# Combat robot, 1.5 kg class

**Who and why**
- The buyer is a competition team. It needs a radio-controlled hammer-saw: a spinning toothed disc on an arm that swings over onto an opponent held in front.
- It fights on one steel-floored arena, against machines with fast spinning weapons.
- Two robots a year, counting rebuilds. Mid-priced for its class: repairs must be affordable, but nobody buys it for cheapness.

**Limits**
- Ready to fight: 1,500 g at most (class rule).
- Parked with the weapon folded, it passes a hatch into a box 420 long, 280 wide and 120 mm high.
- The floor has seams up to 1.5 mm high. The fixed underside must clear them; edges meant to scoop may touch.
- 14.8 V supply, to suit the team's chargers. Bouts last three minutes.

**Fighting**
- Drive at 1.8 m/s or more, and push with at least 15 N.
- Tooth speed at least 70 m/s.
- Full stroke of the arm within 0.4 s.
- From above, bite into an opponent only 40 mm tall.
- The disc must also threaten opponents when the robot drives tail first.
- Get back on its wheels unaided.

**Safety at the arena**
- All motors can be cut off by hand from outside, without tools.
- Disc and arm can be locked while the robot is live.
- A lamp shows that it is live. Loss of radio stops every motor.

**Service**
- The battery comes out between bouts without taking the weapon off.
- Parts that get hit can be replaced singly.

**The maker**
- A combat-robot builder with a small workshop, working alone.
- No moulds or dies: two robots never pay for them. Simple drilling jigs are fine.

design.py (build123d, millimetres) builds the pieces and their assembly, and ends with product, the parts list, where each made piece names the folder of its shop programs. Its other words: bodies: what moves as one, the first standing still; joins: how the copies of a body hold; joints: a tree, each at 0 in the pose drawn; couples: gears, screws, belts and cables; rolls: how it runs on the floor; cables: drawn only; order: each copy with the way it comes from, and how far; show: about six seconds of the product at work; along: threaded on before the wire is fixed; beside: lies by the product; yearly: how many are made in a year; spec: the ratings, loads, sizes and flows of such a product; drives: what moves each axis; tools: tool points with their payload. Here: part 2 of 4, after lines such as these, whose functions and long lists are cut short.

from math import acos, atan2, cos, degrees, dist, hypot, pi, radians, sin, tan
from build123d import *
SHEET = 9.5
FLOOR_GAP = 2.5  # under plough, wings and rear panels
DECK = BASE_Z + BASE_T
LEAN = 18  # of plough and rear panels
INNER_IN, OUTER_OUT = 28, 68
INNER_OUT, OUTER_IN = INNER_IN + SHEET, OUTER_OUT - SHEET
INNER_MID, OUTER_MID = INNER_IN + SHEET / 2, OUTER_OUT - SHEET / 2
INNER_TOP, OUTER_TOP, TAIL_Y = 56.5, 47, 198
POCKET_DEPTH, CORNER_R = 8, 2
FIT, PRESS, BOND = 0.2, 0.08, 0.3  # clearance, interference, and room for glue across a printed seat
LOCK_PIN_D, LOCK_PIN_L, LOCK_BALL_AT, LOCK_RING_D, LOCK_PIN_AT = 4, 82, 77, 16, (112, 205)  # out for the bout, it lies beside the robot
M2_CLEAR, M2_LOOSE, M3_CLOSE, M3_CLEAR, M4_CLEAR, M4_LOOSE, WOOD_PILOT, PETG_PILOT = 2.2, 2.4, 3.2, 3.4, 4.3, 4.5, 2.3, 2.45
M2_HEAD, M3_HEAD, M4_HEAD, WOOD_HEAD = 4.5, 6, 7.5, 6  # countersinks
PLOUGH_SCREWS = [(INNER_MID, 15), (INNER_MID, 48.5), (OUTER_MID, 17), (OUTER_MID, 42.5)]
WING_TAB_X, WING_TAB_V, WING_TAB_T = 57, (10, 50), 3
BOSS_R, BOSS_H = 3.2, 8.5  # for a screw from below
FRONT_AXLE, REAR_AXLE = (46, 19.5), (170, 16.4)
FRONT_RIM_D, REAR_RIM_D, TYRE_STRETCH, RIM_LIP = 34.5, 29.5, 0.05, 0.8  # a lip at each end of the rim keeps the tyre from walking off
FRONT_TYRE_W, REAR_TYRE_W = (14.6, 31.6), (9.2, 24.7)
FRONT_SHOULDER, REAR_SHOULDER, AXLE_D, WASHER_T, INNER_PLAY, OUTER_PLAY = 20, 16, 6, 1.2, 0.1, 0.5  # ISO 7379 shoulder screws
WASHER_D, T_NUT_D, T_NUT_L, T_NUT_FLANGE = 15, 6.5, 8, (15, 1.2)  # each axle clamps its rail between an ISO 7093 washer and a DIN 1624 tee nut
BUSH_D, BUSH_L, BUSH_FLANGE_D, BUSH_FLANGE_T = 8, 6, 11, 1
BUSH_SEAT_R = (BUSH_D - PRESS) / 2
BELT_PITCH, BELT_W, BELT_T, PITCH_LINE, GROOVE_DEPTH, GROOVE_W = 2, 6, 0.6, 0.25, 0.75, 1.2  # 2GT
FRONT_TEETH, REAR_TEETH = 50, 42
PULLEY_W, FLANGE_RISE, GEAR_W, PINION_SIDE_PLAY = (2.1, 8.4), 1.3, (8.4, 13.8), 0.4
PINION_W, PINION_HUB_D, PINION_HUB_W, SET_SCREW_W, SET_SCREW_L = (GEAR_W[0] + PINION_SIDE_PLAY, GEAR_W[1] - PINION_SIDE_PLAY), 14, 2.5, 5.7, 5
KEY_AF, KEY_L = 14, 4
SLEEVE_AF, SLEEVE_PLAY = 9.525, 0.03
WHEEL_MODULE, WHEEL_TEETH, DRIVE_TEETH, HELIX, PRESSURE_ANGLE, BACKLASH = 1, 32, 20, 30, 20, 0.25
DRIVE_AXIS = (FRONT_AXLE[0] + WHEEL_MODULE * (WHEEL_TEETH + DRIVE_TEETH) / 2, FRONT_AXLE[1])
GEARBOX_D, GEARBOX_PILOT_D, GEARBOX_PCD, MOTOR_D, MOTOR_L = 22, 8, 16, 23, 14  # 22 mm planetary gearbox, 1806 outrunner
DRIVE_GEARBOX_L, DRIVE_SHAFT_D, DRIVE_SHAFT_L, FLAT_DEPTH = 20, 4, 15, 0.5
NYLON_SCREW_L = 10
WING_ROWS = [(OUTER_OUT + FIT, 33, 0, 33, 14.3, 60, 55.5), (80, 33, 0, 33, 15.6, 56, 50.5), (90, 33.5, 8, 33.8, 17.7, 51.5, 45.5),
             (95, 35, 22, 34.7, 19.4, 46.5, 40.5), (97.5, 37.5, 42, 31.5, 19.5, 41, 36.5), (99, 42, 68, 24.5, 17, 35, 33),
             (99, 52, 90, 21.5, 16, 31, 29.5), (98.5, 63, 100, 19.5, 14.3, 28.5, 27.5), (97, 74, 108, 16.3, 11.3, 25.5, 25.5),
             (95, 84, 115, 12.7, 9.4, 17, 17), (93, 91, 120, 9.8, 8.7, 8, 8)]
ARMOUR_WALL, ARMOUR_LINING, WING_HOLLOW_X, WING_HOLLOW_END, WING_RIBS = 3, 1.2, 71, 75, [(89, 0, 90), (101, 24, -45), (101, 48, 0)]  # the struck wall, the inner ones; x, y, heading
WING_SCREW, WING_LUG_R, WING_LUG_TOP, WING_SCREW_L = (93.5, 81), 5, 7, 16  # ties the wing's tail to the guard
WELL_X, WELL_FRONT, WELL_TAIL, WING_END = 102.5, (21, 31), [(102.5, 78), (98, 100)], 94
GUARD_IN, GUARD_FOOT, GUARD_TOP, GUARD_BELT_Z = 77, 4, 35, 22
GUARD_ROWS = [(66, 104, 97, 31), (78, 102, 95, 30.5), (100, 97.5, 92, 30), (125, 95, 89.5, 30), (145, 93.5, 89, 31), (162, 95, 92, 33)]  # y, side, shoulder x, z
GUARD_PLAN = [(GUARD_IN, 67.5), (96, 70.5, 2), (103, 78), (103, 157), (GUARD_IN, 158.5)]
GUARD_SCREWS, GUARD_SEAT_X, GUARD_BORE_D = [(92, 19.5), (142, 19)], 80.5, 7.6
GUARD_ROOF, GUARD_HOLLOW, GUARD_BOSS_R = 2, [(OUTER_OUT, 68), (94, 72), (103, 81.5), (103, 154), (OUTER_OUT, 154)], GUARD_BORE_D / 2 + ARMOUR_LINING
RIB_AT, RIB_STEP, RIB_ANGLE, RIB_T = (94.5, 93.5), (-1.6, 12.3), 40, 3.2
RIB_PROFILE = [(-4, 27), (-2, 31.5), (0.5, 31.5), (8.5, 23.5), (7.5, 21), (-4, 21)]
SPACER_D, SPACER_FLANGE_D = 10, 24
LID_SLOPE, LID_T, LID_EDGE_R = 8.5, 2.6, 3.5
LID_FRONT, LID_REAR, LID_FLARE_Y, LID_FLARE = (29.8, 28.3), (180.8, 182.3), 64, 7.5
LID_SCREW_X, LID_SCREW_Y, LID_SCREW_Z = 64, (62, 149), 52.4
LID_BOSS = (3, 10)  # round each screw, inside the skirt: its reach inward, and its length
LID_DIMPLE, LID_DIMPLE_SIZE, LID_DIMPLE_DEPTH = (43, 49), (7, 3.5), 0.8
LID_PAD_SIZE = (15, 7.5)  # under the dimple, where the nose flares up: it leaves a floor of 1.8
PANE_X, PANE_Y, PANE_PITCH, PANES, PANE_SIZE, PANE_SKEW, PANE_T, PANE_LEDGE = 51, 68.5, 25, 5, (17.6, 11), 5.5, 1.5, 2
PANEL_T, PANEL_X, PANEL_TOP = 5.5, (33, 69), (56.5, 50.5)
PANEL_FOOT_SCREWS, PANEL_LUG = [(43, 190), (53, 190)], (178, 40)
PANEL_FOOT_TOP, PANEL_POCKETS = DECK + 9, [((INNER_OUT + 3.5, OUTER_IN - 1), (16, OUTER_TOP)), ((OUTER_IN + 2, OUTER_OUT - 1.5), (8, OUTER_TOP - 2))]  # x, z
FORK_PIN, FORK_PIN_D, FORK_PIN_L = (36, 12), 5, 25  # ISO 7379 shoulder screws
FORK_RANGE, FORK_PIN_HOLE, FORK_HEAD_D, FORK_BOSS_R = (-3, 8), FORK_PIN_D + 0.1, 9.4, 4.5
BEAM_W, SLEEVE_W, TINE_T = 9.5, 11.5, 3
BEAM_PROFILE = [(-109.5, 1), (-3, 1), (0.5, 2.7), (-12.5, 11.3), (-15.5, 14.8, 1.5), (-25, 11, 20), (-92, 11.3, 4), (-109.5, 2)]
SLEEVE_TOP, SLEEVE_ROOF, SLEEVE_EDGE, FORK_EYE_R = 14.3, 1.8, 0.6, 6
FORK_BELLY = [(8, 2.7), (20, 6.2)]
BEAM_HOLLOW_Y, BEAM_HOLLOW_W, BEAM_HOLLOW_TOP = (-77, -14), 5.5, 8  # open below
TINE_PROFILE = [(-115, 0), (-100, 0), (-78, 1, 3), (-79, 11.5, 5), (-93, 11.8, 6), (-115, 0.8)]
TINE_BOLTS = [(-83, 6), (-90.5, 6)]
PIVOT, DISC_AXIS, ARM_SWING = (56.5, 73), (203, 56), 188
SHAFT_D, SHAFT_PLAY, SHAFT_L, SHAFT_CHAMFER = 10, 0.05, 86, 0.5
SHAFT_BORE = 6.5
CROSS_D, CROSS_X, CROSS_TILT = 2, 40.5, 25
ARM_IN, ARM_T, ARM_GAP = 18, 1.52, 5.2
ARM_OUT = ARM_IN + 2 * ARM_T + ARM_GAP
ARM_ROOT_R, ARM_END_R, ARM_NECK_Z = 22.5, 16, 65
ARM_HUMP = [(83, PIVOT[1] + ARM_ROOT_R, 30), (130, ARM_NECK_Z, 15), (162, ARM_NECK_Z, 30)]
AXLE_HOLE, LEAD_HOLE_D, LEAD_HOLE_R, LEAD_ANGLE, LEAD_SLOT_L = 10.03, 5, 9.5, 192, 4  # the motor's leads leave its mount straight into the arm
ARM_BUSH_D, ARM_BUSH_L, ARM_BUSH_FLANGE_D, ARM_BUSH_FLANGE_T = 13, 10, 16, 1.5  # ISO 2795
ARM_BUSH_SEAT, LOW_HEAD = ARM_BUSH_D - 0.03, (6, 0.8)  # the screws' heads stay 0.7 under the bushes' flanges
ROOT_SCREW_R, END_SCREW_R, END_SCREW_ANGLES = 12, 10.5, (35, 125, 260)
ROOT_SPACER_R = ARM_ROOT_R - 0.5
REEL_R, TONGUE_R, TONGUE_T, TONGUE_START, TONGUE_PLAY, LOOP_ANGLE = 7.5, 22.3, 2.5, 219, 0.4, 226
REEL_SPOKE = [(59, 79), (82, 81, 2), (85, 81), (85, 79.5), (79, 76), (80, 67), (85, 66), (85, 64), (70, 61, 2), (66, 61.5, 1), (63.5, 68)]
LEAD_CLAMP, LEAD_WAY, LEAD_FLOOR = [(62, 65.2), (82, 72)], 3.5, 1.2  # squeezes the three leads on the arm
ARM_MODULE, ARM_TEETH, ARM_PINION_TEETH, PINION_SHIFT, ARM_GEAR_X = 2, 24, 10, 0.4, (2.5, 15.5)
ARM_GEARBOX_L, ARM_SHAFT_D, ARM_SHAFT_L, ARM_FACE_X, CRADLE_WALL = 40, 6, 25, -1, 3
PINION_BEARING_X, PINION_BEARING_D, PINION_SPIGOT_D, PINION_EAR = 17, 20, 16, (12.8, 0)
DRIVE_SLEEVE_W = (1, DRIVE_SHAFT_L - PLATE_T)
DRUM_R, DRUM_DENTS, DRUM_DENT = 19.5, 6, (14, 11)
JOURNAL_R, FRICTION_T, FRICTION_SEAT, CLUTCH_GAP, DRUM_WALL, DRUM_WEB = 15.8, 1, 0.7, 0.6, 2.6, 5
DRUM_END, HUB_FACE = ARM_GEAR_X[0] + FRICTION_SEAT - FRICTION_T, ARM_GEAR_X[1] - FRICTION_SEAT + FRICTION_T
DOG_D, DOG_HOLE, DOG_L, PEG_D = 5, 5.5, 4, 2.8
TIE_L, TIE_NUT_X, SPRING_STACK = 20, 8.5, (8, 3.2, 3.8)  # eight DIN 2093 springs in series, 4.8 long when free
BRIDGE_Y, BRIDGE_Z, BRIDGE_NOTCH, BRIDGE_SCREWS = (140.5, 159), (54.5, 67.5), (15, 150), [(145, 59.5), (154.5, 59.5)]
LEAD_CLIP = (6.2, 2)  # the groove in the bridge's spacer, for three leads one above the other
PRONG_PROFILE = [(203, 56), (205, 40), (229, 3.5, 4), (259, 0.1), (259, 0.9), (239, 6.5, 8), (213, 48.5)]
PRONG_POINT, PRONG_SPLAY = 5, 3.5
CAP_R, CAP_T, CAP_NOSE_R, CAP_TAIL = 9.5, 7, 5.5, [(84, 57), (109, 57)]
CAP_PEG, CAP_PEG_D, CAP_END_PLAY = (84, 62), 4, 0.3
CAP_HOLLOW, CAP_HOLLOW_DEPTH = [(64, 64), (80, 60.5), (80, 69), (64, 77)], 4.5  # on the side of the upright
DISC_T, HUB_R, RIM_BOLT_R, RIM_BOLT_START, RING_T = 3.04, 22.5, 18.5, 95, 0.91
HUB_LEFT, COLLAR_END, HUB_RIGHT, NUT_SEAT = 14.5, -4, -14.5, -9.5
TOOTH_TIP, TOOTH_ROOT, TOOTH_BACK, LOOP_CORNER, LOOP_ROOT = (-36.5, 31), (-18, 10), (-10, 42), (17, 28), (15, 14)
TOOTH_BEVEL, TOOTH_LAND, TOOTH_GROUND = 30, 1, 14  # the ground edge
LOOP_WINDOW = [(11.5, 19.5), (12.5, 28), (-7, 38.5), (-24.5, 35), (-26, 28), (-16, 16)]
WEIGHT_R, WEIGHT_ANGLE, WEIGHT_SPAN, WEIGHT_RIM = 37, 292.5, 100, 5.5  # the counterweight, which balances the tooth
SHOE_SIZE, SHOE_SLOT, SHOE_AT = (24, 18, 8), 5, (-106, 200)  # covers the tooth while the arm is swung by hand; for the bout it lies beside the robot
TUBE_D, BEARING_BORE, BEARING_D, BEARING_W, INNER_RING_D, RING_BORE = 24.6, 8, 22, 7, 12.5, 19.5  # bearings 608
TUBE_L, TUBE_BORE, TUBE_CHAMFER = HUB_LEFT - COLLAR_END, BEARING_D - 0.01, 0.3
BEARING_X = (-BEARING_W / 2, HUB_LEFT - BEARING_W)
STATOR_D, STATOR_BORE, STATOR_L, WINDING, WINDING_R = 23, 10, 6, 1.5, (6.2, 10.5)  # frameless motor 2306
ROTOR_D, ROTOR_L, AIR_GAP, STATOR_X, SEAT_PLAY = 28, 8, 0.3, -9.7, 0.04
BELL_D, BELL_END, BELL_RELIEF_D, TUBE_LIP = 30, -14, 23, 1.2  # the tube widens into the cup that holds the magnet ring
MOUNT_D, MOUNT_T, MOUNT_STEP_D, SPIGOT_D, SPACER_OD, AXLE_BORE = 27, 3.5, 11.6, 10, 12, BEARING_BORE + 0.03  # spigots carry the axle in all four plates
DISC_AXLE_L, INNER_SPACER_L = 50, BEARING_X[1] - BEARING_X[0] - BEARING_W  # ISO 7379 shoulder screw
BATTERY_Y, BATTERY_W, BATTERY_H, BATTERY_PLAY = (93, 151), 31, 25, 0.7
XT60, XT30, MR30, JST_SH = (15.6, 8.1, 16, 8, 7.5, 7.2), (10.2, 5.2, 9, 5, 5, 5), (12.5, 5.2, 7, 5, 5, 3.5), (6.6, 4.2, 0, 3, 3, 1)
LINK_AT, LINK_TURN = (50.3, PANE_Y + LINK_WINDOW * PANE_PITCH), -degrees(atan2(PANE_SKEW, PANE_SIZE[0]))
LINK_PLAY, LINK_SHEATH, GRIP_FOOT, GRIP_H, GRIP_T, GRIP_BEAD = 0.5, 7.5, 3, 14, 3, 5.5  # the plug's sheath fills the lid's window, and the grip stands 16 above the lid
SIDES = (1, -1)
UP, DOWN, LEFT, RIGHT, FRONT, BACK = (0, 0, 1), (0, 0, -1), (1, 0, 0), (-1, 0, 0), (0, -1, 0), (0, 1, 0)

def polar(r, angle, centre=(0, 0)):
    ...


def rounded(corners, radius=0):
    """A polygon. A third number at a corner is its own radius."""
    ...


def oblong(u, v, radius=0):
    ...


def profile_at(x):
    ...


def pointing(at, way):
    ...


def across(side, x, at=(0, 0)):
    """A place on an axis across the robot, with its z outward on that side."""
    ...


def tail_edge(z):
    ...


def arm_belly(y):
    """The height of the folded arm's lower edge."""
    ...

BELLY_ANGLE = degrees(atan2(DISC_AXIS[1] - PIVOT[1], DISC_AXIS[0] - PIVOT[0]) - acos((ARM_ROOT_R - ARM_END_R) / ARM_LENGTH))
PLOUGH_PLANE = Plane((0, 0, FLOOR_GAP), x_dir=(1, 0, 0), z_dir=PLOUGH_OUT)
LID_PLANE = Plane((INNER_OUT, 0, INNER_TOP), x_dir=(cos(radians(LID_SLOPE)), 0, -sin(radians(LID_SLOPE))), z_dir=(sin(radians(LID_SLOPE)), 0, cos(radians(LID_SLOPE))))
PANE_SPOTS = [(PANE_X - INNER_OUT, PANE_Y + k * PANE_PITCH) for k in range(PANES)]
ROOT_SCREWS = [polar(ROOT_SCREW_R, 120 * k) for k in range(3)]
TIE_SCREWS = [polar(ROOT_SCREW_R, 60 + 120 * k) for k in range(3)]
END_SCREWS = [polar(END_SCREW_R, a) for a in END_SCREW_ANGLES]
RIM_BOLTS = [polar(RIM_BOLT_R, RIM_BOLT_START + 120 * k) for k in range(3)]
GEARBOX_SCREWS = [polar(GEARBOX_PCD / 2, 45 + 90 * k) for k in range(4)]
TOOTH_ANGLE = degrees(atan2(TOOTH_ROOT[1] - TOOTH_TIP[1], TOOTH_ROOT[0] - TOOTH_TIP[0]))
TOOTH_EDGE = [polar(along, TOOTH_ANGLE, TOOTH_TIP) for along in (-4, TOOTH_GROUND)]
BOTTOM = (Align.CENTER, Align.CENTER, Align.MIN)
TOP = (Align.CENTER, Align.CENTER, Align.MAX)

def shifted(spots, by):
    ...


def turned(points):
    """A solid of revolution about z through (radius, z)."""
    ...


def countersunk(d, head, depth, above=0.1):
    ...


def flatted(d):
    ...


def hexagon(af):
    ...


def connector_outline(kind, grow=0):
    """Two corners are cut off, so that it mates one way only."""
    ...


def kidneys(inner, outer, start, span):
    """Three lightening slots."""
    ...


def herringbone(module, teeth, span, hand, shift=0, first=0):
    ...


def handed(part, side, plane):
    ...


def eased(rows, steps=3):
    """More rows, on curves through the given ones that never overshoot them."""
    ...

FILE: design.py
def make_wing(side):
    def section(x, y, heading, foot, brow, high, inner, wall=0):
        plane = Plane((x, y, 0), x_dir=(*polar(1, heading - 90), 0), z_dir=(*polar(1, heading - 180), 0))
        under = FLOOR_GAP - bool(wall)
        return plane * rounded([(0, under), (foot - wall, under), (brow - wall, high - wall), (0, inner - wall)])

    def well(wall=0):
        return [Plane.XY.offset(z) * rounded([(OUTER_IN, front - wall), (WELL_X + wall, front - wall, 3 + wall), *shifted(WELL_TAIL, (wall, 0)), (OUTER_IN, WELL_TAIL[1][1])])
                for z, front in zip((0, 62), WELL_FRONT)]

    with BuildPart() as hollow:  # open below
        loft([section(*row, ARMOUR_WALL) for row in eased(WING_ROWS[:-2], 2)])
        loft(well(ARMOUR_LINING), ruled=True, mode=Mode.SUBTRACT)
        extrude(oblong((WING_HOLLOW_X, 2 * WELL_X), (0, WING_HOLLOW_END)), 62, mode=Mode.INTERSECT)
        with Locations(*[Pos(x, y) * Rot(0, 0, heading) for x, y, heading in WING_RIBS]):
            Box(60, ARMOUR_LINING, 62, align=BOTTOM, mode=Mode.SUBTRACT)
    back, (x, y) = PLOUGH_PLANE.offset(-SHEET), WING_SCREW
    with BuildPart() as p:
        loft([section(*row) for row in eased(WING_ROWS)])
        loft(well(), ruled=True, mode=Mode.SUBTRACT)
        add(hollow.part, mode=Mode.SUBTRACT)
        split(bisect_by=Plane.XZ.offset(-WING_END))
        extrude(back * oblong((WING_TAB_X, OUTER_OUT + 6), WING_TAB_V, 3), WING_TAB_T)  # keys into the plough's back
        with Locations(*[back.location * Pos(x, v, WING_TAB_T) for x, v in PLOUGH_SCREWS if x == OUTER_MID]):
            Hole(M4_LOOSE / 2, WING_TAB_T)
        extrude(Plane.XY.offset(FLOOR_GAP) * wing_lug_outline(), WING_LUG_TOP - FLOOR_GAP)
        add(pointing((x, y, FLOOR_GAP), DOWN) * countersunk(M3_CLEAR, WOOD_HEAD, WING_LUG_TOP), mode=Mode.SUBTRACT)
    return handed(p.part, side, Plane.YZ)


def wing_lug_outline(grow=0):
    (x, y), r = WING_SCREW, WING_LUG_R + grow
    return rounded([(x - r, y - r, r - 1), (WELL_X + 1.5, y - r), (WELL_X + 1.5, y + r), (x - r, y + r, r - 1)])


def make_guard(side):
    def section(y, flank, shoulder, high):
        return Plane.XZ.offset(-y) * rounded([(GUARD_IN, GUARD_FOOT), (flank - 1.5, GUARD_FOOT), (flank, GUARD_BELT_Z), (shoulder, high, 2), (GUARD_IN, GUARD_TOP)])

    def room(y, flank, shoulder, high):
        inner, floor, wall = GUARD_IN - 1, GUARD_FOOT + ARMOUR_LINING, ARMOUR_WALL
        return Plane.XZ.offset(-y) * rounded([(inner, floor), (flank - 1.5 - wall, floor), (flank - wall, GUARD_BELT_Z - 1), (shoulder - wall / 2, high - GUARD_ROOF), (inner, GUARD_TOP - GUARD_ROOF)])

    with BuildPart() as hollow:  # open inward
        loft([room(*row) for row in eased(GUARD_ROWS, 2)])
        extrude(rounded(GUARD_HOLLOW), GUARD_TOP, mode=Mode.INTERSECT)
        with Locations(*[across(1, OUTER_OUT, spot) for spot in GUARD_SCREWS]):
            Cylinder(GUARD_BOSS_R, 40, align=BOTTOM, mode=Mode.SUBTRACT)
            Box(ARMOUR_LINING, 2 * GUARD_TOP, 40, align=BOTTOM, mode=Mode.SUBTRACT)
        with Locations(across(1, OUTER_OUT, REAR_AXLE)):
            Cylinder(REAR_AXLE[1] + 2 + ARMOUR_LINING, 40, align=BOTTOM, mode=Mode.SUBTRACT)
        extrude(wing_lug_outline(FIT + ARMOUR_LINING), WING_LUG_TOP + 3, mode=Mode.SUBTRACT)
        extrude(wing_lug_outline(-1.5), FLOOR_GAP + WING_SCREW_L + 2, mode=Mode.SUBTRACT)
    with BuildPart() as p:
        loft([section(*row) for row in eased(GUARD_ROWS, 2)])
        extrude(rounded(GUARD_PLAN), GUARD_TOP + 1, mode=Mode.INTERSECT)
        for k in range(3):
            root = (RIB_AT[0] + k * RIB_STEP[0], RIB_AT[1] + k * RIB_STEP[1], 0)
            extrude(Plane(root, x_dir=(*polar(1, RIB_ANGLE), 0), z_dir=(*polar(1, RIB_ANGLE - 90), 0)) * rounded(RIB_PROFILE), RIB_T / 2, both=True)
        with Locations(across(1, GUARD_IN, REAR_AXLE)):
            Cylinder(REAR_AXLE[1] + 2, 30, align=BOTTOM, mode=Mode.SUBTRACT)
        with Locations(across(1, GUARD_IN, DRIVE_AXIS)):
            Cylinder(WHEEL_MODULE * DRIVE_TEETH / 2 + 2, OUTER_OUT + GEAR_W[1] + 1 - GUARD_IN, align=BOTTOM, mode=Mode.SUBTRACT)
        add(hollow.part, mode=Mode.SUBTRACT)
        extrude(wing_lug_outline(FIT), WING_LUG_TOP, mode=Mode.SUBTRACT)
        with Locations(WING_SCREW):
            Cylinder(WOOD_PILOT / 2, FLOOR_GAP + WING_SCREW_L + 0.8, align=BOTTOM, mode=Mode.SUBTRACT)
        with Locations(*[across(1, GUARD_SEAT_X, spot) for spot in GUARD_SCREWS]):
            Hole(M4_LOOSE / 2, GUARD_SEAT_X - GUARD_IN)
            Cylinder(GUARD_BORE_D / 2, 25, align=BOTTOM, mode=Mode.SUBTRACT)
    return handed(p.part, side, Plane.YZ)


def make_guard_spacer():
    """Stands inside the belt. Its flange keeps the belt off the rail's pockets."""
    length = GUARD_IN - OUTER_OUT
    return turned([(M4_LOOSE / 2, 0), (SPACER_FLANGE_D / 2, 0), (SPACER_FLANGE_D / 2, 1.2), (SPACER_D / 2 + 1, 1.2), (SPACER_D / 2, 2.2), (SPACER_D / 2, length), (M4_LOOSE / 2, length)])


def pane_outline(grow=0):
    w, h, skew = PANE_SIZE[0] / 2 + grow, PANE_SIZE[1] / 2 + grow, PANE_SKEW / 2
    return rounded([(-w, skew - h), (w, -skew - h), (w, h - skew), (-w, h + skew)], max(1.6 + grow, 0.5))


def make_lid(side):
    nose, end, width = LID_FRONT[1] - 2, LID_REAR[1] + 2, OUTER_OUT - INNER_OUT - FIT
    radius = ((LID_FLARE_Y - nose) ** 2 + LID_FLARE ** 2) / (2 * LID_FLARE)

    def crown(drop):
        with BuildSketch(profile_at(INNER_OUT + FIT)) as s:
            with BuildLine():
                RadiusArc((nose, INNER_TOP + LID_FLARE - drop), (LID_FLARE_Y, INNER_TOP - drop), -radius)
                Polyline((LID_FLARE_Y, INNER_TOP - drop), (end, INNER_TOP - drop), (end, 30), (nose, 30), (nose, INNER_TOP + LID_FLARE - drop))
            make_face()
        return s.sketch

    slope, dimple = cos(radians(LID_SLOPE)), (LID_DIMPLE[0] - INNER_OUT, LID_DIMPLE[1])
    with BuildPart() as room:
        extrude(crown(LID_T), (width - LID_T) / slope, dir=LID_PLANE.x_dir)
        for y in LID_SCREW_Y:
            extrude(oblong((LID_SCREW_X - LID_BOSS[0], OUTER_OUT), (y - LID_BOSS[1] / 2, y + LID_BOSS[1] / 2), CORNER_R), INNER_TOP, mode=Mode.SUBTRACT)
        with BuildSketch(LID_PLANE):
            with Locations(dimple):
                RectangleRounded(*LID_PAD_SIZE, CORNER_R)
        extrude(amount=-LID_T, mode=Mode.SUBTRACT)
    with BuildPart() as p:
        extrude(crown(0), width / slope, dir=LID_PLANE.x_dir)
        fillet([e for e in p.faces().sort_by(Axis.X)[-1].edges() if e.bounding_box().min.Z > OUTER_TOP], LID_EDGE_R)
        add(room.part, mode=Mode.SUBTRACT)
        plan = [(INNER_OUT, LID_FRONT[0]), (OUTER_OUT + 1, LID_FRONT[1]), (OUTER_OUT + 1, LID_REAR[1]), (INNER_OUT, LID_REAR[0])]
        extrude(Plane.XY.offset(OUTER_TOP) * rounded(plan), 30, mode=Mode.INTERSECT)
        for spot in PANE_SPOTS:
            seat = LID_PLANE.location * Pos(*spot, -PANE_T)
            extrude(seat * pane_outline(FIT), PANE_T + 1, mode=Mode.SUBTRACT)
            extrude(seat * pane_outline(-PANE_LEDGE), -LID_T, mode=Mode.SUBTRACT)
        if side > 0:
            extrude(Pos(*LINK_AT, OUTER_TOP) * Rot(0, 0, LINK_TURN) * connector_outline(XT60, LINK_PLAY), 15, mode=Mode.SUBTRACT)
        with BuildSketch(LID_PLANE.offset(-LID_DIMPLE_DEPTH)):
            with Locations(dimple):
                SlotOverall(*LID_DIMPLE_SIZE)
        extrude(amount=5, mode=Mode.SUBTRACT)
        for y in LID_SCREW_Y:
            add(Pos(LID_SCREW_X, y, LID_SCREW_Z) * countersunk(M3_CLEAR, M3_HEAD, 6, above=3), mode=Mode.SUBTRACT)
    return handed(p.part, side, Plane.YZ)


def make_pane():
    """The lamps of board, controllers and receiver show through."""
    with BuildPart() as p:
        extrude(pane_outline(), PANE_T)
    return p.part


def make_rear_panel(side):
    plane = Plane((0, *tail_edge(DECK)), x_dir=(1, 0, 0), z_dir=(0, -cos(radians(LEAN)), -sin(radians(LEAN))))
    up = lambda z: (z - DECK) / cos(radians(LEAN))
    with BuildPart() as p:
        face = [(PANEL_X[0], up(1)), (PANEL_X[1], up(1), 5), (PANEL_X[1], up(PANEL_TOP[1]), 5), (INNER_OUT + FIT, up(PANEL_TOP[0])), (INNER_OUT + FIT, up(OUTER_TOP + 3)), (PANEL_X[0], up(OUTER_TOP))]
        extrude(plane * rounded(face), -PANEL_T)
        fillet([e for e in p.faces().sort_by(Axis((0, 0, 0), plane.z_dir))[0].edges() if e.center().X > INNER_OUT + 5], 1.5)
        foot = [(PANEL_FOOT_SCREWS[0][1] - 4.5, DECK), tail_edge(DECK), tail_edge(PANEL_FOOT_TOP), (PANEL_FOOT_SCREWS[0][1] - 4.5, PANEL_FOOT_TOP)]
        extrude(profile_at(INNER_OUT + FIT) * rounded(foot), OUTER_IN - INNER_OUT - 2 * FIT)
        for span, (low, high) in PANEL_POCKETS:
            extrude(plane * oblong(span, (up(low), up(high)), CORNER_R), -PANEL_T / 2, mode=Mode.SUBTRACT)
        y, z = PANEL_LUG
        extrude(profile_at(INNER_OUT) * rounded([(y - 5, z - 5, 4), tail_edge(z - 12), tail_edge(z + 5), (y - 5, z + 5, 4)]), 3)
        add(across(1, INNER_OUT + 3, PANEL_LUG) * countersunk(M3_CLEAR, WOOD_HEAD, 3), mode=Mode.SUBTRACT)
        with Locations(*[(x, y, DECK) for x, y in PANEL_FOOT_SCREWS]):
            Cylinder(WOOD_PILOT / 2, 8, align=BOTTOM, mode=Mode.SUBTRACT)
        split(bisect_by=Plane.XY.offset(FLOOR_GAP))
    return handed(p.part, side, Plane.YZ)


# ================= Wheels: z runs outward from the outer rail =================
def pulley_radius(teeth):
    return teeth * BELT_PITCH / (2 * pi) - PITCH_LINE


def make_pulley(teeth, geared):
    r, start, end = pulley_radius(teeth), WASHER_T + INNER_PLAY, GEAR_W[1] if geared else PULLEY_W[1]
    with BuildPart() as p:
        with BuildSketch(Plane.XY.offset(PULLEY_W[0])):
            Circle(r)
            with PolarLocations(r, teeth):
                SlotOverall(2 * GROOVE_DEPTH, GROOVE_W, mode=Mode.SUBTRACT)
        extrude(amount=PULLEY_W[1] - PULLEY_W[0])
        with Locations((0, 0, start)):
            Cylinder(r + FLANGE_RISE, PULLEY_W[0] - start, align=BOTTOM)
        if geared:
            add(herringbone(WHEEL_MODULE, WHEEL_TEETH, GEAR_W, 1))
        with BuildSketch(Plane.XY.offset(end)):
            RegularPolygon((KEY_AF + PRESS) / 2, 6, major_radius=False)
        extrude(amount=KEY_L)
        chamfer(p.edges().group_by(Axis.Z)[-1], 0.5)
        with Locations(pointing((0, 0, start), (0, 0, -1))):
            CounterBoreHole(BUSH_SEAT_R, BUSH_FLANGE_D / 2 + FIT, BUSH_FLANGE_T)
        extrude(kidneys(BUSH_FLANGE_D / 2 + 1.7, r - GROOVE_DEPTH - 1.8, 30, 72), end - 1.5, mode=Mode.SUBTRACT)
    return p.part


def make_front_gear():
    return make_pulley(FRONT_TEETH, True)


def make_rear_pulley():
    return make_pulley(REAR_TEETH, False)


def make_wheel_hub(rim_d, start, tyre, shoulder):
    r, floor = rim_d / 2, WASHER_T + shoulder - OUTER_PLAY - BUSH_FLANGE_T
    lip, end = r + RIM_LIP, tyre[1] + RIM_LIP
    with BuildPart() as p:
        add(turned([(BUSH_SEAT_R, start), (lip, start), (lip, tyre[0]), (r, tyre[0]), (r, tyre[1]), (lip, tyre[1]), (lip, end - 0.3), (lip - 0.3, end),
                    (r - 1.5, end), (r - 4, floor + 2), (6.5, floor), (BUSH_SEAT_R, floor)]))
        with BuildSketch(Plane.XY.offset(start)):
            RegularPolygon(KEY_AF / 2, 6, major_radius=False)
        extrude(amount=KEY_L + FIT, mode=Mode.SUBTRACT)
        extrude(Plane.XY.offset(start) * kidneys(KEY_AF / 2 + 3, r - 2, 30, 75), floor - start - 1, mode=Mode.SUBTRACT)
    return p.part


def make_front_hub():
    return make_wheel_hub(FRONT_RIM_D, GEAR_W[1], FRONT_TYRE_W, FRONT_SHOULDER)


def make_rear_hub():
    return make_wheel_hub(REAR_RIM_D, PULLEY_W[1], REAR_TYRE_W, REAR_SHOULDER)


def make_tyre(radius, rim_d, span, ribs=0):
    with BuildPart() as p:
        with BuildSketch(Plane.XY.offset(span[0])):
            Circle(radius)
            Circle(rim_d * (1 - TYRE_STRETCH) / 2, mode=Mode.SUBTRACT)
            if ribs:
                with PolarLocations(radius, ribs, start_angle=180 / ribs):
                    Rectangle(0.4, 0.4, rotation=45, mode=Mode.SUBTRACT)
        extrude(amount=span[1] - span[0])
    return p.part


def make_belt():
    """Its teeth are left off."""
    def loop(grow):
        r0, r1 = pulley_radius(FRONT_TEETH) + grow, pulley_radius(REAR_TEETH) + grow
        run = (REAR_AXLE[0] - FRONT_AXLE[0], REAR_AXLE[1] - FRONT_AXLE[1])
        heading, spread = degrees(atan2(run[1], run[0])), degrees(acos((r0 - r1) / hypot(*run)))
        with BuildSketch() as s:
            with BuildLine():
                front = ThreePointArc([polar(r0, heading + a, FRONT_AXLE) for a in (spread, 180, -spread)])
                rear = ThreePointArc([polar(r1, heading + a, REAR_AXLE) for a in (spread, 0, -spread)])
                Line(front @ 0, rear @ 0)
                Line(front @ 1, rear @ 1)
            make_face()
        return s.sketch

    with BuildPart() as p:
        extrude(loop(BELT_T), BELT_W / 2, both=True)
        extrude(loop(0), BELT_W / 2, both=True, mode=Mode.SUBTRACT)
    return p.part


def make_drive_pinion():
    """Slips over its sleeve, and is kept on by the set screw's end.."""
    with BuildPart() as p:
        add(herringbone(WHEEL_MODULE, DRIVE_TEETH, PINION_W, -1, first=180 / DRIVE_TEETH))
        with Locations((0, 0, PINION_HUB_W)):
            Cylinder(PINION_HUB_D / 2, PINION_W[0] - PINION_HUB_W, align=BOTTOM)
        extrude(Rot(0, 0, 30) * hexagon(SLEEVE_AF + FIT), PINION_W[1], mode=Mode.SUBTRACT)
        with Locations(pointing((PINION_HUB_D / 2, 0, SET_SCREW_W), LEFT)):
            Hole(M3_CLEAR / 2, PINION_HUB_D / 2)
    return p.part


def make_drive_sleeve():
    """Takes the torque from the shaft's flat, through a set screw, to a hexagon.."""
    start, end = DRIVE_SLEEVE_W
    with BuildPart() as p:
        extrude(Plane.XY.offset(start) * hexagon(SLEEVE_AF), end - start)
        Hole((DRIVE_SHAFT_D + SLEEVE_PLAY) / 2)
        with Locations(pointing((0, SLEEVE_AF / 2, SET_SCREW_W), BACK)):
            Hole(3 / 2, SLEEVE_AF / 2)
    return p.part


def make_arm_sleeve():
    """Takes the torque from the shaft's flat to a hexagon. It lies with its pinion between cradle and bearing."""
    start, end = ARM_GEAR_X
    with BuildPart() as p:
        extrude(Plane.XY.offset(start) * hexagon(SLEEVE_AF), end - start)
        extrude(flatted(ARM_SHAFT_D + SLEEVE_PLAY), end, mode=Mode.SUBTRACT)
    return p.part


# ================= Forks: side profiles, z across the fork =================
def fork_tail_outline():
    y, z = FORK_PIN
    with BuildSketch() as s:
        add(rounded([(-10, FORK_BELLY[0][1]), *FORK_BELLY, (y, FORK_BELLY[1][1]), (y, z + 4), (y - 12, SLEEVE_TOP - SLEEVE_ROOF), (-14, SLEEVE_TOP - SLEEVE_ROOF)]))
        with Locations(FORK_PIN):
            Circle(z - FORK_BELLY[1][1])
    return s.sketch

def make_fork_beam():
    with BuildPart() as p:
        extrude(rounded(BEAM_PROFILE), BEAM_W / 2, both=True)
        extrude(fork_tail_outline(), BEAM_W / 2, both=True)
        extrude(oblong(BEAM_HOLLOW_Y, (-BEAM_HOLLOW_TOP, BEAM_HOLLOW_TOP), 2 * CORNER_R), BEAM_HOLLOW_W / 2, both=True, mode=Mode.SUBTRACT)
        with Locations(*TINE_BOLTS):
            Hole(M3_CLOSE / 2)
        with Locations(FORK_PIN):
            Hole(FORK_PIN_D / 2 + 0.15)
    return p.part


def make_fork_sleeve():
    y, z = FORK_PIN
    seam = [(u + 0.4, v + 0.3) for u, v in BEAM_PROFILE[2:4]]
    with BuildPart() as p:
        extrude(rounded([seam[1], seam[0], *FORK_BELLY, (y, FORK_BELLY[1][1]), (y, SLEEVE_TOP), (seam[1][0] + 0.5, SLEEVE_TOP, 2)]), SLEEVE_W / 2, both=True)
        for s in SIDES:
            corner = [(SLEEVE_TOP, s * (SLEEVE_W / 2 - SLEEVE_EDGE)), (SLEEVE_TOP, s * SLEEVE_W / 2), (SLEEVE_TOP - SLEEVE_EDGE, s * SLEEVE_W / 2)]
            extrude(Plane.YZ * rounded(corner), y, both=True, mode=Mode.SUBTRACT)
        with Locations(FORK_PIN):
            Cylinder(FORK_EYE_R, SLEEVE_W)
            Cylinder(FORK_BOSS_R, OUTER_IN - INNER_OUT - 3 * FIT)
        channel = [(-14, 0), (y + 10, 0), (y + 10, z + 10), (y - 12, z + 10), (y - 12, SLEEVE_TOP - SLEEVE_ROOF), (-14, SLEEVE_TOP - SLEEVE_ROOF)]
        extrude(rounded(channel), (BEAM_W + BOND) / 2, both=True, mode=Mode.SUBTRACT)
        with Locations(FORK_PIN):
            Hole(FORK_PIN_D / 2 + 0.15)
    return p.part


def tine_outline():
    with BuildSketch() as s:
        add(rounded(TINE_PROFILE))
        with Locations(*TINE_BOLTS):
            Circle(M3_CLOSE / 2, mode=Mode.SUBTRACT)
    return s.sketch


def make_tine():
    with BuildPart() as p:
        extrude(tine_outline(), TINE_T)
    return p.part


# ================= Arm =================
def arm_plate_outline():
    with BuildSketch() as s:
        add(rounded([polar(ARM_ROOT_R, BELLY_ANGLE, PIVOT), polar(ARM_END_R, BELLY_ANGLE, DISC_AXIS), polar(ARM_END_R, 100, DISC_AXIS), *ARM_HUMP[::-1], polar(ARM_ROOT_R, 90, PIVOT)]))
        with Locations(PIVOT):
            Circle(ARM_ROOT_R)
        with Locations(DISC_AXIS):
            Circle(ARM_END_R)
    return s.sketch


ARM_SCREWS = shifted(ROOT_SCREWS, PIVOT) + BRIDGE_SCREWS + shifted(END_SCREWS, DISC_AXIS)


def lead_slot(length):
    with BuildSketch() as s:
        with Locations(polar(LEAD_HOLE_R + length / 2, LEAD_ANGLE, DISC_AXIS)):
            SlotCenterToCenter(length, LEAD_HOLE_D, rotation=LEAD_ANGLE)
    return s.sketch


def arm_plate_section(undersize=0):
    with BuildSketch() as s:
        add(arm_plate_outline())
        add(lead_slot(LEAD_SLOT_L), mode=Mode.SUBTRACT)
        for spots, d in ((ARM_SCREWS, M3_CLOSE), ([PIVOT], ARM_BUSH_SEAT - undersize), ([DISC_AXIS], AXLE_HOLE - undersize)):
            with Locations(*spots):
                Circle(d / 2, mode=Mode.SUBTRACT)
    return s.sketch


def make_arm_plate():
    with BuildPart() as p:
        extrude(arm_plate_section(), ARM_T)
    return p.part


def make_root_spacer():
    with BuildPart() as p:
        with BuildSketch():
            Circle(ROOT_SPACER_R)
            Circle((ARM_BUSH_D + FIT) / 2, mode=Mode.SUBTRACT)
            with Locations(*ROOT_SCREWS):
                Circle(M3_CLEAR / 2, mode=Mode.SUBTRACT)
            add(kidneys(8.5, ROOT_SPACER_R - 2, 60, 40), mode=Mode.SUBTRACT)
        extrude(amount=ARM_GAP)
    return p.part


def make_cable_reel():
    """Spaces the right plates. The disc's leads are clamped in its spoke, and roll on its core.."""
    with BuildPart() as p:
        with BuildSketch():
            add(rounded(REEL_SPOKE[::-1]))
            with Locations(PIVOT):
                Circle(REEL_R)
                Circle((ARM_BUSH_D + FIT) / 2, mode=Mode.SUBTRACT)
                with Locations(ROOT_SCREWS[0]):
                    Circle(M3_CLEAR / 2, mode=Mode.SUBTRACT)
        extrude(amount=ARM_GAP)
        with BuildSketch(Plane.XY.offset(LEAD_FLOOR)):
            SlotArc(Edge.make_line(*LEAD_CLAMP), LEAD_WAY)
        extrude(amount=ARM_GAP, mode=Mode.SUBTRACT)
    return p.part


def make_bridge_spacer():
    """Its foot lies flush with the plates' edges, and lands on the bumper with them. Its groove is a clip for the disc's leads."""
    (front, rear), low = BRIDGE_Y, BRIDGE_Z[0]
    with BuildPart() as p:
        extrude(rounded([(front, ARM_NECK_Z, 2), (front, arm_belly(front), 1), (rear, arm_belly(rear), 1), (rear, ARM_NECK_Z, 2)]), ARM_GAP)
        extrude(Plane.XY.offset(ARM_GAP) * oblong(BRIDGE_Y, (low - LEAD_CLIP[0], low)), -LEAD_CLIP[1], mode=Mode.SUBTRACT)
        with Locations(*BRIDGE_SCREWS):
            Hole(M3_CLEAR / 2)
    return p.part


def make_bridge():
    with BuildPart() as p:
        extrude(Plane.YZ * oblong(BRIDGE_Y, (ARM_NECK_Z + FIT, BRIDGE_Z[1])), ARM_OUT + 1, both=True)
        extrude(Plane.YZ * oblong(BRIDGE_Y, BRIDGE_Z), ARM_IN, both=True)
        extrude(oblong((-BRIDGE_NOTCH[0] / 2, BRIDGE_NOTCH[0] / 2), (BRIDGE_NOTCH[1], BRIDGE_Y[1] + 5), 1), BRIDGE_Z[1], mode=Mode.SUBTRACT)  # the tooth passes here
        chamfer(p.edges().group_by(Axis.Z)[-1], 0.5)
        extrude(oblong((8 - ARM_IN, ARM_IN - 8), (BRIDGE_Y[0] + 2, BRIDGE_NOTCH[1] - 2), 1), BRIDGE_Z[1] - 2.5, mode=Mode.SUBTRACT)
        with Locations(*[across(s, ARM_IN, spot) for s in SIDES for spot in BRIDGE_SCREWS]):
            Hole(4 / 2, 6)
    return p.part


def make_prong(side):
    tip, half = PRONG_PROFILE[4][0], ARM_GAP / 2 + ARM_T
    knee = DISC_AXIS[0] + 12
    splayed = Pos(knee, 0, 0) * Rot(0, -PRONG_SPLAY, 0) * Pos(-knee, 0, 0)
    with BuildPart() as p:
        extrude(splayed * rounded(PRONG_PROFILE), half, both=True)
        for s in SIDES:
            extrude(splayed * (Plane.XZ * rounded([(tip - PRONG_POINT, s * half), (tip, s * half), (tip, s * 0.5)])), -20, mode=Mode.SUBTRACT)
        with Locations(DISC_AXIS):
            Cylinder(ARM_END_R + FIT, 4 * half, mode=Mode.SUBTRACT)
        with BuildSketch():  # the tongue between the plates
            add(rounded(PRONG_PROFILE))
            with Locations(DISC_AXIS):
                Circle(ARM_END_R + 1, mode=Mode.INTERSECT)
                Circle(ARM_END_R)
            add(lead_slot(ARM_END_R), mode=Mode.SUBTRACT)
        extrude(amount=ARM_GAP / 2, both=True)
        with Locations(DISC_AXIS):
            Hole((AXLE_HOLE + FIT) / 2)
            with Locations(*END_SCREWS):
                Hole(M3_CLEAR / 2)
    return handed(p.part, side, Plane.XY)


def make_arm_gear():
    """Turns on the clutch hub when a blow or a stop asks more than the clutch holds."""
    start, end = ARM_GEAR_X
    with BuildPart() as p:
        add(herringbone(ARM_MODULE, ARM_TEETH, ARM_GEAR_X, 1))
        Hole(JOURNAL_R + FIT)
        with Locations((0, 0, start), (0, 0, end)):
            Cylinder(DRUM_R + FIT, 2 * FRICTION_SEAT, mode=Mode.SUBTRACT)
    return p.part


def friction_ring_outline():
    with BuildSketch() as s:
        Circle(DRUM_R)
        Circle(JOURNAL_R + FIT, mode=Mode.SUBTRACT)
    return s.sketch


def make_friction_ring():
    with BuildPart() as p:
        extrude(friction_ring_outline(), FRICTION_T)
    return p.part


def make_clutch_hub():
    """Carries the gear, and is screwed to the left plates. but for its flange."""
    start, bore, mouth = DRUM_END + CLUTCH_GAP, SHAFT_D / 2 + FIT, ARM_BUSH_D / 2 + 0.8
    with BuildPart() as p:
        add(turned([(bore, start), (JOURNAL_R - 0.5, start), (JOURNAL_R, start + 0.5), (JOURNAL_R, HUB_FACE), (DRUM_R + 1, HUB_FACE), (DRUM_R + 1, ARM_IN),
                    (mouth, ARM_IN), (bore, ARM_IN - mouth + bore)]))
        with Locations(*[(*spot, ARM_IN) for spot in ROOT_SCREWS]):
            Hole(4 / 2, 6)
        with Locations(*[(*spot, start) for spot in ROOT_SCREWS]):
            Cylinder(DOG_HOLE / 2, DOG_L, align=BOTTOM, mode=Mode.SUBTRACT)
        with BuildSketch(Plane.XY.offset(TIE_NUT_X)):
            with PolarLocations(ROOT_SCREW_R, 3, 60):
                RegularPolygon((5.5 + FIT) / 2, 6, major_radius=False, rotation=30)
        extrude(amount=ARM_IN, mode=Mode.SUBTRACT)
        with Locations(*TIE_SCREWS):
            Hole(M3_CLEAR / 2)
    return p.part


def make_drum():
    """The clutch's other jaw. Dogs tie it to the hub; a screw and two pegs, flush for the leads to pass, tie it to the right plates."""
    with BuildPart() as dents:
        for k in range(DRUM_DENTS):
            way = (*polar(1, 48 + 360 * k / DRUM_DENTS), 0)
            with BuildSketch(Plane((0, 0, (DRUM_END - ARM_IN) / 2), x_dir=(0, 0, 1), z_dir=way).offset(DRUM_R - 4)):
                RectangleRounded(*DRUM_DENT, 2.5)
            extrude(amount=5)
        Cylinder(DRUM_R - 0.8, 2 * ARM_IN, mode=Mode.SUBTRACT)
    with BuildPart() as p:
        with Locations((0, 0, -ARM_IN)):
            Cylinder(DRUM_R, ARM_IN + DRUM_END, align=BOTTOM)
        add(dents.part, mode=Mode.SUBTRACT)
        with BuildSketch(Plane.XY.offset(-ARM_IN)):  # the room for the springs
            Circle(DRUM_R - DRUM_WALL)
            with PolarLocations(DRUM_R, 3):
                SlotCenterToCenter(2 * (DRUM_R - ROOT_SCREW_R), 7.4, mode=Mode.SUBTRACT)
        extrude(amount=ARM_IN + DRUM_END - DRUM_WEB, mode=Mode.SUBTRACT)
        with Locations(*[(*spot, DRUM_END) for spot in ROOT_SCREWS]):
            Cylinder(DOG_D / 2, DOG_L, align=BOTTOM)
        chamfer(p.edges().group_by(Axis.Z)[-1], 0.5)
        with Locations(*[(*spot, -ARM_IN) for spot in ROOT_SCREWS[1:]]):
            Cylinder(PEG_D / 2, ARM_T - 0.1, align=TOP)
        with Locations((*ROOT_SCREWS[0], -ARM_IN)):
            Cylinder(4 / 2, 6, align=BOTTOM, mode=Mode.SUBTRACT)
        with Locations((0, 0, DRUM_END)):
            Hole(SHAFT_D / 2 + FIT, DRUM_WEB)
            with Locations(*TIE_SCREWS):
                Hole(M3_CLEAR / 2, DRUM_WEB)
    return p.part


def make_arm_pinion():
    with BuildPart() as p:
        add(herringbone(ARM_MODULE, ARM_PINION_TEETH, ARM_GEAR_X, -1, PINION_SHIFT))
        extrude(hexagon(SLEEVE_AF + FIT), ARM_IN, mode=Mode.SUBTRACT)
    return p.part


def make_pinion_bearing():
    """Holds the end of the pinion's shaft in the left rail.."""
    r, spigot = PINION_BEARING_D / 2, PINION_SPIGOT_D / 2 - FIT
    with BuildPart() as p:
        add(turned([(BUSH_SEAT_R, PINION_BEARING_X), (r - 2, PINION_BEARING_X), (r, INNER_IN - 2), (r, INNER_IN), (spigot, INNER_IN), (spigot, INNER_OUT - 1), (spigot - 0.6, INNER_OUT - 0.4),
                    (spigot - 2, INNER_OUT - 0.4), (spigot - 2, INNER_IN), (BUSH_SEAT_R, INNER_IN - 2)]))
        with BuildSketch(Plane.XY.offset(PINION_BEARING_X)):
            SlotCenterPoint((PINION_EAR[0] - 2, 0), PINION_EAR, 2 * BOSS_R)
            with Locations(PINION_EAR):
                Circle(WOOD_PILOT / 2, mode=Mode.SUBTRACT)
        extrude(amount=INNER_IN - PINION_BEARING_X)
    return p.part


def make_pivot_shaft():
    with BuildPart() as p:
        Cylinder((SHAFT_D - SHAFT_PLAY) / 2, SHAFT_L)
        Hole(SHAFT_BORE / 2)
        chamfer(p.edges().filter_by(GeomType.CIRCLE), SHAFT_CHAMFER)
        with Locations((0, 0, CROSS_X), (0, 0, -CROSS_X)):
            Cylinder(CROSS_D / 2, 2 * SHAFT_D, rotation=(90, 0, 0), mode=Mode.SUBTRACT)
    return p.part


def make_pivot_cap(side):
    keel, tip = CAP_TAIL
    with BuildPart() as p:
        with BuildSketch():
            add(rounded([polar(CAP_R, 250, PIVOT), (*keel, 20), (*tip, 2.2), polar(CAP_R, 75, PIVOT)]))
            with Locations(PIVOT):
                Circle(CAP_R)
        extrude(amount=CAP_T)
        chamfer(p.edges().group_by(Axis.Z)[-1], 1.5)
        extrude(Plane.XZ * rounded([(tip[0] - 32, CAP_T), (tip[0], CAP_T), (tip[0], 0.5)]), -100, mode=Mode.SUBTRACT)
        nose = PIVOT[0] - CAP_R - 0.1
        extrude(Plane.XZ * rounded([(nose, -5), (tip[0] + 5, -5), (tip[0] + 5, CAP_T + 0.1), (nose, CAP_T + 0.1, CAP_NOSE_R)]), -100, mode=Mode.INTERSECT)
        extrude(rounded(CAP_HOLLOW, CORNER_R), CAP_HOLLOW_DEPTH, mode=Mode.SUBTRACT)
        with Locations(CAP_PEG):
            Cylinder(CAP_PEG_D / 2, 4, align=TOP)  # keeps the shaft from turning
        with Locations(PIVOT):
            Cylinder(SHAFT_D / 2 + FIT / 2, SHAFT_L / 2 - INNER_OUT + CAP_END_PLAY, align=BOTTOM, mode=Mode.SUBTRACT)
        with Locations(pointing((*polar(CAP_R - 1, 90 - CROSS_TILT, PIVOT), CROSS_X - INNER_OUT), (*polar(1, 90 - CROSS_TILT), 0))):
            Hole(2.4 / 2, 2 * CAP_R + 2)
            Cylinder(4.2 / 2, 5, align=BOTTOM, mode=Mode.SUBTRACT)
    return handed(p.part, side, Plane.XY)


# ================= Disc and hub: z along the axle =================
def disc_outline():
    start, end = WEIGHT_ANGLE - WEIGHT_SPAN / 2, WEIGHT_ANGLE + WEIGHT_SPAN / 2
    with BuildSketch() as s:
        Circle(HUB_R)
        with BuildLine():
            ThreePointArc(TOOTH_TIP, TOOTH_BACK, LOOP_CORNER)
            Polyline(LOOP_CORNER, LOOP_ROOT, TOOTH_ROOT, TOOTH_TIP)
        make_face()
        with BuildLine():
            weight = ThreePointArc([polar(WEIGHT_R, a) for a in (start, WEIGHT_ANGLE, end)])
            Polyline(weight @ 1, polar(HUB_R - 1, end + 12), (0, 0), polar(HUB_R - 1, start - 12), weight @ 0)
        make_face()
        with BuildSketch(mode=Mode.SUBTRACT):
            with BuildLine():
                ThreePointArc(LOOP_WINDOW[1:4])
                TangentArc(*LOOP_WINDOW[3:5], tangent=(-0.84, -0.54))
                Polyline(*LOOP_WINDOW[4:], *LOOP_WINDOW[:2])
            make_face()
            Circle(HUB_R, mode=Mode.SUBTRACT)
        window = WEIGHT_R - WEIGHT_RIM - HUB_R
        SlotArc(Edge.make_circle(HUB_R + window / 2, start_angle=start + 14, end_angle=end - 14), window, mode=Mode.SUBTRACT)
        Circle(TUBE_D / 2 + 0.05, mode=Mode.SUBTRACT)
        add(kidneys(15.3, HUB_R - 4, RIM_BOLT_START + 60, 55), mode=Mode.SUBTRACT)
        with Locations(*RIM_BOLTS):
            Circle(M3_CLOSE / 2, mode=Mode.SUBTRACT)
    return s.sketch


def make_disc():
    start, end = TOOTH_EDGE
    section = Plane((*start, 0), x_dir=(*polar(1, TOOTH_ANGLE + 90), 0), z_dir=(*polar(1, TOOTH_ANGLE), 0))
    with BuildPart() as p:
        extrude(disc_outline(), DISC_T / 2, both=True)
        for s in SIDES:
            wedge = [(-1, s * TOOTH_LAND / 2), (0, s * TOOTH_LAND / 2), polar(DISC_T, s * TOOTH_BEVEL, (0, s * TOOTH_LAND / 2)), (-1, s * DISC_T)]
            extrude(section * rounded(wedge), dist(start, end), dir=section.z_dir, mode=Mode.SUBTRACT)
    return p.part


def make_tooth_shoe():
    """Slips along the tooth's edge. It is wider than the bridge's notch, so the strap binds it down on the bridge."""
    with BuildPart() as p:
        Box(*SHOE_SIZE, align=BOTTOM)
        with Locations((0, 0, SHOE_SIZE[2])):
            Box(DISC_T + 2 * FIT, SHOE_SIZE[1], SHOE_SLOT, align=TOP, mode=Mode.SUBTRACT)
    return p.part


def hub_section(bore, lightened=True):
    with BuildSketch() as s:
        Circle(HUB_R)
        Circle(bore / 2, mode=Mode.SUBTRACT)
        with Locations(*RIM_BOLTS):
            Circle(M3_CLOSE / 2, mode=Mode.SUBTRACT)
        if lightened:
            add(kidneys(*lightened, RIM_BOLT_START + 60, 60), mode=Mode.SUBTRACT)
    return s.sketch


def ring_outline():
    """Its bore keeps the bearings in."""
    return hub_section(RING_BORE, (13.5, HUB_R - 2.5))


def motor_ring_outline():
    return hub_section(BELL_D + BOND, (17.2, HUB_R - 2))


def make_hub_ring():
    with BuildPart() as p:
        extrude(ring_outline(), RING_T)
    return p.part


def make_motor_ring():
    with BuildPart() as p:
        extrude(motor_ring_outline(), RING_T)
    return p.part


def make_hub_sleeve(length):
    """The left half of the hub, and the collar on the disc's right."""
    with BuildPart() as p:
        extrude(hub_section(TUBE_D + FIT, (14.2, HUB_R - 2)), length)
    return p.part


def make_hub_right():
    with BuildPart() as p:
        extrude(Plane.XY.offset(HUB_RIGHT) * hub_section(BELL_D + BOND, (16.8, HUB_R - 2)), COLLAR_END - RING_T - HUB_RIGHT)
        with Locations((0, 0, HUB_RIGHT)):
            with PolarLocations(RIM_BOLT_R, 3, RIM_BOLT_START):
                Box(12, 5.7, NUT_SEAT - HUB_RIGHT, align=BOTTOM, mode=Mode.SUBTRACT)
    return p.part


def make_bearing_tube():
    """Holds both bearings and the motor's magnet ring on one axis."""
    r, bore, bell, seat, c = TUBE_D / 2, TUBE_BORE / 2, BELL_D / 2, (ROTOR_D + SEAT_PLAY) / 2, TUBE_CHAMFER
    ring_end, lip = STATOR_X + ROTOR_L / 2, BEARING_X[0] - TUBE_LIP
    return turned([(seat + c, BELL_END), (bell, BELL_END), (bell, COLLAR_END), (r, COLLAR_END), (r, HUB_LEFT - c), (r - c, HUB_LEFT), (bore + c, HUB_LEFT), (bore, HUB_LEFT - c), (bore, BEARING_X[0]),
                   (RING_BORE / 2, BEARING_X[0]), (RING_BORE / 2, lip), (BELL_RELIEF_D / 2, lip), (BELL_RELIEF_D / 2, ring_end), (seat, ring_end), (seat, BELL_END + c)])


def make_stator_mount():
    """Its spigot passes through the right plates, and its nose bears on the first bearing's inner ring."""
    bore, spigot, nose, c = AXLE_BORE / 2, SPIGOT_D / 2, (STATOR_BORE - SEAT_PLAY) / 2, TUBE_CHAMFER
    face, step = MOUNT_T - ARM_IN, STATOR_X - STATOR_L / 2
    with BuildPart() as p:
        add(turned([(bore, -ARM_OUT), (spigot - c, -ARM_OUT), (spigot, c - ARM_OUT), (spigot, -ARM_IN), (MOUNT_D / 2, -ARM_IN), (MOUNT_D / 2, face), (MOUNT_STEP_D / 2, face),
                    (MOUNT_STEP_D / 2, step), (nose, step), (nose, BEARING_X[0] - c), (nose - c, BEARING_X[0]), (bore, BEARING_X[0])]))
        with Locations(*END_SCREWS):
            Hole(3 / 2)
        with Locations(polar(LEAD_HOLE_R, LEAD_ANGLE)):
            Hole(LEAD_HOLE_D / 2)
    return p.part


def make_inner_spacer():
    with BuildPart() as p:
        Cylinder(SPACER_OD / 2, INNER_SPACER_L, align=BOTTOM)
        Hole(AXLE_BORE / 2)
    return p.part


def make_outer_spacer():
    """Its spigot passes through the left plates, so that the axle's nut clamps metal from end to end."""
    bore, spigot, c = AXLE_BORE / 2, SPIGOT_D / 2, TUBE_CHAMFER
    return turned([(bore, HUB_LEFT), (SPACER_OD / 2, HUB_LEFT), (SPACER_OD / 2, ARM_IN), (spigot, ARM_IN), (spigot, ARM_OUT - c), (spigot - c, ARM_OUT), (bore, ARM_OUT)])


# ================= Bought parts =================
def tube(outside, bore, z0, z1):
    return turned([(bore / 2, z0), (outside / 2, z0), (outside / 2, z1), (bore / 2, z1)])


def block(size):
    with BuildPart() as p:
        Box(*size)
    return p.part


def with_socket(body, top, size, depth, torx=False):
    with BuildPart() as p:
        add(body)
        with BuildSketch(Plane.XY.offset(top)):
            if torx:
                Circle(size / 2)
                with PolarLocations(size * 0.53, 6):
                    Circle(size * 0.18, mode=Mode.SUBTRACT)
            else:
                RegularPolygon(size / 2, 6, major_radius=False)
        extrude(amount=-depth, mode=Mode.SUBTRACT)
    return p.part


def shank(d, length):
    return [(d / 2, 0.12 * d - length), (0.38 * d, -length), (0, -length)]


def make_cap_screw(d, length, head, key):
    return with_socket(turned([(0, d), (head / 2 - 0.1 * d, d), (head / 2, 0.9 * d), (head / 2, 0), (d / 2, 0), *shank(d, length)]), d, key, 0.55 * d)


def make_button_screw(length):
    return with_socket(turned([(0, 1.65), (1.3, 1.65), (2.3, 1.1, 2), (2.85, 0.3), (2.85, 0), (1.5, 0), *shank(3, length)]), 1.65, 2, 1.1)


def make_low_screw(length):
    head, high = LOW_HEAD
    return with_socket(turned([(0, high), (head / 2 - 0.3, high), (head / 2, high - 0.3), (head / 2, 0), (1.5, 0), *shank(3, length)]), high, 1.8, 1.2, True)


def make_set_screw():
    return with_socket(turned([(0, 0), (1.5, 0), *shank(3, SET_SCREW_L)]), 0, 1.5, 1.2)


def make_tee_nut():
    """Its four prongs are left off."""
    flange, thick = T_NUT_FLANGE
    return turned([(5 / 2, thick), (flange / 2, thick), (flange / 2, 0), (T_NUT_D / 2, 0), (T_NUT_D / 2, 0.4 - T_NUT_L), (T_NUT_D / 2 - 0.4, -T_NUT_L), (5 / 2, -T_NUT_L)])


def make_lock_pin():
    """A head and a pull ring at one end, a sprung ball at the other. It lies on its ring's face."""
    r = LOCK_PIN_D / 2
    with BuildPart() as p:
        add(turned([(0, -5), (r + 1, -5), (r + 1, 0), (r, 0), (r, LOCK_PIN_L - 1), (r - 0.8, LOCK_PIN_L), (0, LOCK_PIN_L)]))
        with Locations((r - 0.6, 0, LOCK_BALL_AT)):
            Sphere(1.1, rotation=(0, 90, 0))
        with Locations((0, 0, -2.5 - LOCK_RING_D / 2)):
            Torus(LOCK_RING_D / 2, 0.6, rotation=(90, 0, 0))
    return p.part


def make_sunk_screw(d, length, head, key, torx=False):
    return with_socket(turned([(0, 0), (head / 2, 0), (d / 2, (d - head) / 2), *shank(d, length)]), 0, key, 0.38 * d, torx)


def make_wood_screw(length):
    return with_socket(turned([(0, 0), (WOOD_HEAD / 2, 0), (1.5, -1.5), (1.5, 3.6 - length), (0.1, -length), (0, -length)]), 0, 2.7, 1.1, True)


def make_nylon_screw():
    with BuildPart() as p:
        add(turned([(0, 2.4), (4, 2.4, 1.6), (4, 0), (2, 0), *shank(4, NYLON_SCREW_L)]))
        with Locations((0, 0, 2.4)):
            Box(1.2, 9, 2.4, mode=Mode.SUBTRACT)
    return p.part


def make_board_screw():
    return with_socket(turned([(0, 1.6), (2, 1.6, 1), (2, 0), (1.1, 0), (1.1, -4.5), (0.3, -6), (0, -6)]), 1.6, 1.7, 1, True)


SHOULDER_SCREWS = {5: (4, 8, 9, 4, 2.5), 6: (5, 9.5, 10, 4.5, 3), 8: (6, 11, 13, 5.5, 4)}  # ISO 7379: thread, its length, head, its height, key


def make_shoulder_screw(d, length):
    thread, reach, head, high, key = SHOULDER_SCREWS[d]
    r = d / 2 - 0.015
    body = [(0, high), (head / 2 - 0.6, high), (head / 2, high - 0.6), (head / 2, 0), (r, 0), (r, -length), (thread / 2, -length), *shank(thread, length + reach)]
    return with_socket(turned(body), high, key, 0.55 * high)


def make_nut(d, af, high, collar=0):
    with BuildPart() as p:
        with BuildSketch():
            RegularPolygon(af / 2, 6, major_radius=False)
        extrude(amount=high)
        edge = 0.06 * af
        add(turned([(0, 0), (af / 2, 0), (0.58 * af, edge), (0.58 * af, high - edge), (af / 2, high), (0, high)]), mode=Mode.INTERSECT)
        if collar:
            add(turned([(0, high), (0.47 * af, high), (0.47 * af, high + collar, 0.6), (0, high + collar)]))
        Hole(d / 2)
    return p.part


def make_bush(bore, outside, length, flange, flange_t):
    """Its flange lies on z = 0."""
    return turned([(bore / 2 + 0.01, flange_t), (flange / 2, flange_t), (flange / 2, 0), (outside / 2, 0), (outside / 2, flange_t + 0.3 - length), (outside / 2 - 0.3, flange_t - length), (bore / 2 + 0.01, flange_t - length)])


def make_outer_ring():
    """With the balls and shields."""
    r, c = BEARING_D / 2, 0.3
    bore = INNER_RING_D / 2 + 0.2
    return turned([(bore, 0), (r - c, 0), (r, c), (r, BEARING_W - c), (r - c, BEARING_W), (bore, BEARING_W)])


def make_gearmotor_case(length, shaft_d):
    """Its face lies on z = 0."""
    r, can, end = GEARBOX_D / 2, MOTOR_D / 2, -length - MOTOR_L
    with BuildPart() as p:
        add(turned([(0, -4), (shaft_d / 2 + 0.02, -4), (shaft_d / 2 + 0.02, 1.5), (GEARBOX_PILOT_D / 2, 1.5), (GEARBOX_PILOT_D / 2, 0), (r, 0), (r, -length), (r - 2, -length),
                    (r - 2, -length - 1.5), (can, -length - 1.5), (can, end + 1.5), (can - 1.5, end), (0, end)]))
        with Locations(*GEARBOX_SCREWS):
            Hole(2 / 2, 5)
    return p.part


def make_gearmotor_shaft(d, length):
    with BuildPart() as p:
        extrude(flatted(d), length)
        chamfer(p.edges().group_by(Axis.Z)[-1], 0.3)
        with Locations((0, 0, -4)):
            Cylinder(d / 2, 6, align=BOTTOM)
    return p.part


def make_stator():
    """Laminations, with the windings standing proud at both ends."""
    inner, outer = WINDING_R
    with BuildPart() as p:
        with BuildSketch(Plane.XY.offset(STATOR_X)):
            Circle(STATOR_D / 2)
            Circle(STATOR_BORE / 2, mode=Mode.SUBTRACT)
            with PolarLocations(STATOR_D / 2, 12):
                Rectangle(1.6, 1.2, mode=Mode.SUBTRACT)
        extrude(amount=STATOR_L / 2, both=True)
        add(tube(2 * outer, 2 * inner, STATOR_X - STATOR_L / 2 - WINDING, STATOR_X + STATOR_L / 2 + WINDING))
    return p.part


def make_magnet_ring():
    return tube(ROTOR_D, STATOR_D + 2 * AIR_GAP, STATOR_X - ROTOR_L / 2, STATOR_X + ROTOR_L / 2)


def make_battery():
    with BuildPart() as p:
        extrude(Plane.XZ * oblong((-BATTERY_W / 2, BATTERY_W / 2), (0, BATTERY_H), 2.5), (BATTERY_Y[1] - BATTERY_Y[0]) / 2, both=True)
    return p.part


def make_sleeved_unit(size, along):
    with BuildPart() as p:
        Box(*size)
        fillet(p.edges().filter_by(along), 1.2)
    return p.part


def make_socket(kind):
    with BuildPart() as p:
        extrude(connector_outline(kind), kind[2])
        extrude(Plane.XY.offset(kind[2]) * connector_outline(kind, -0.8), -kind[4], mode=Mode.SUBTRACT)
    return p.part
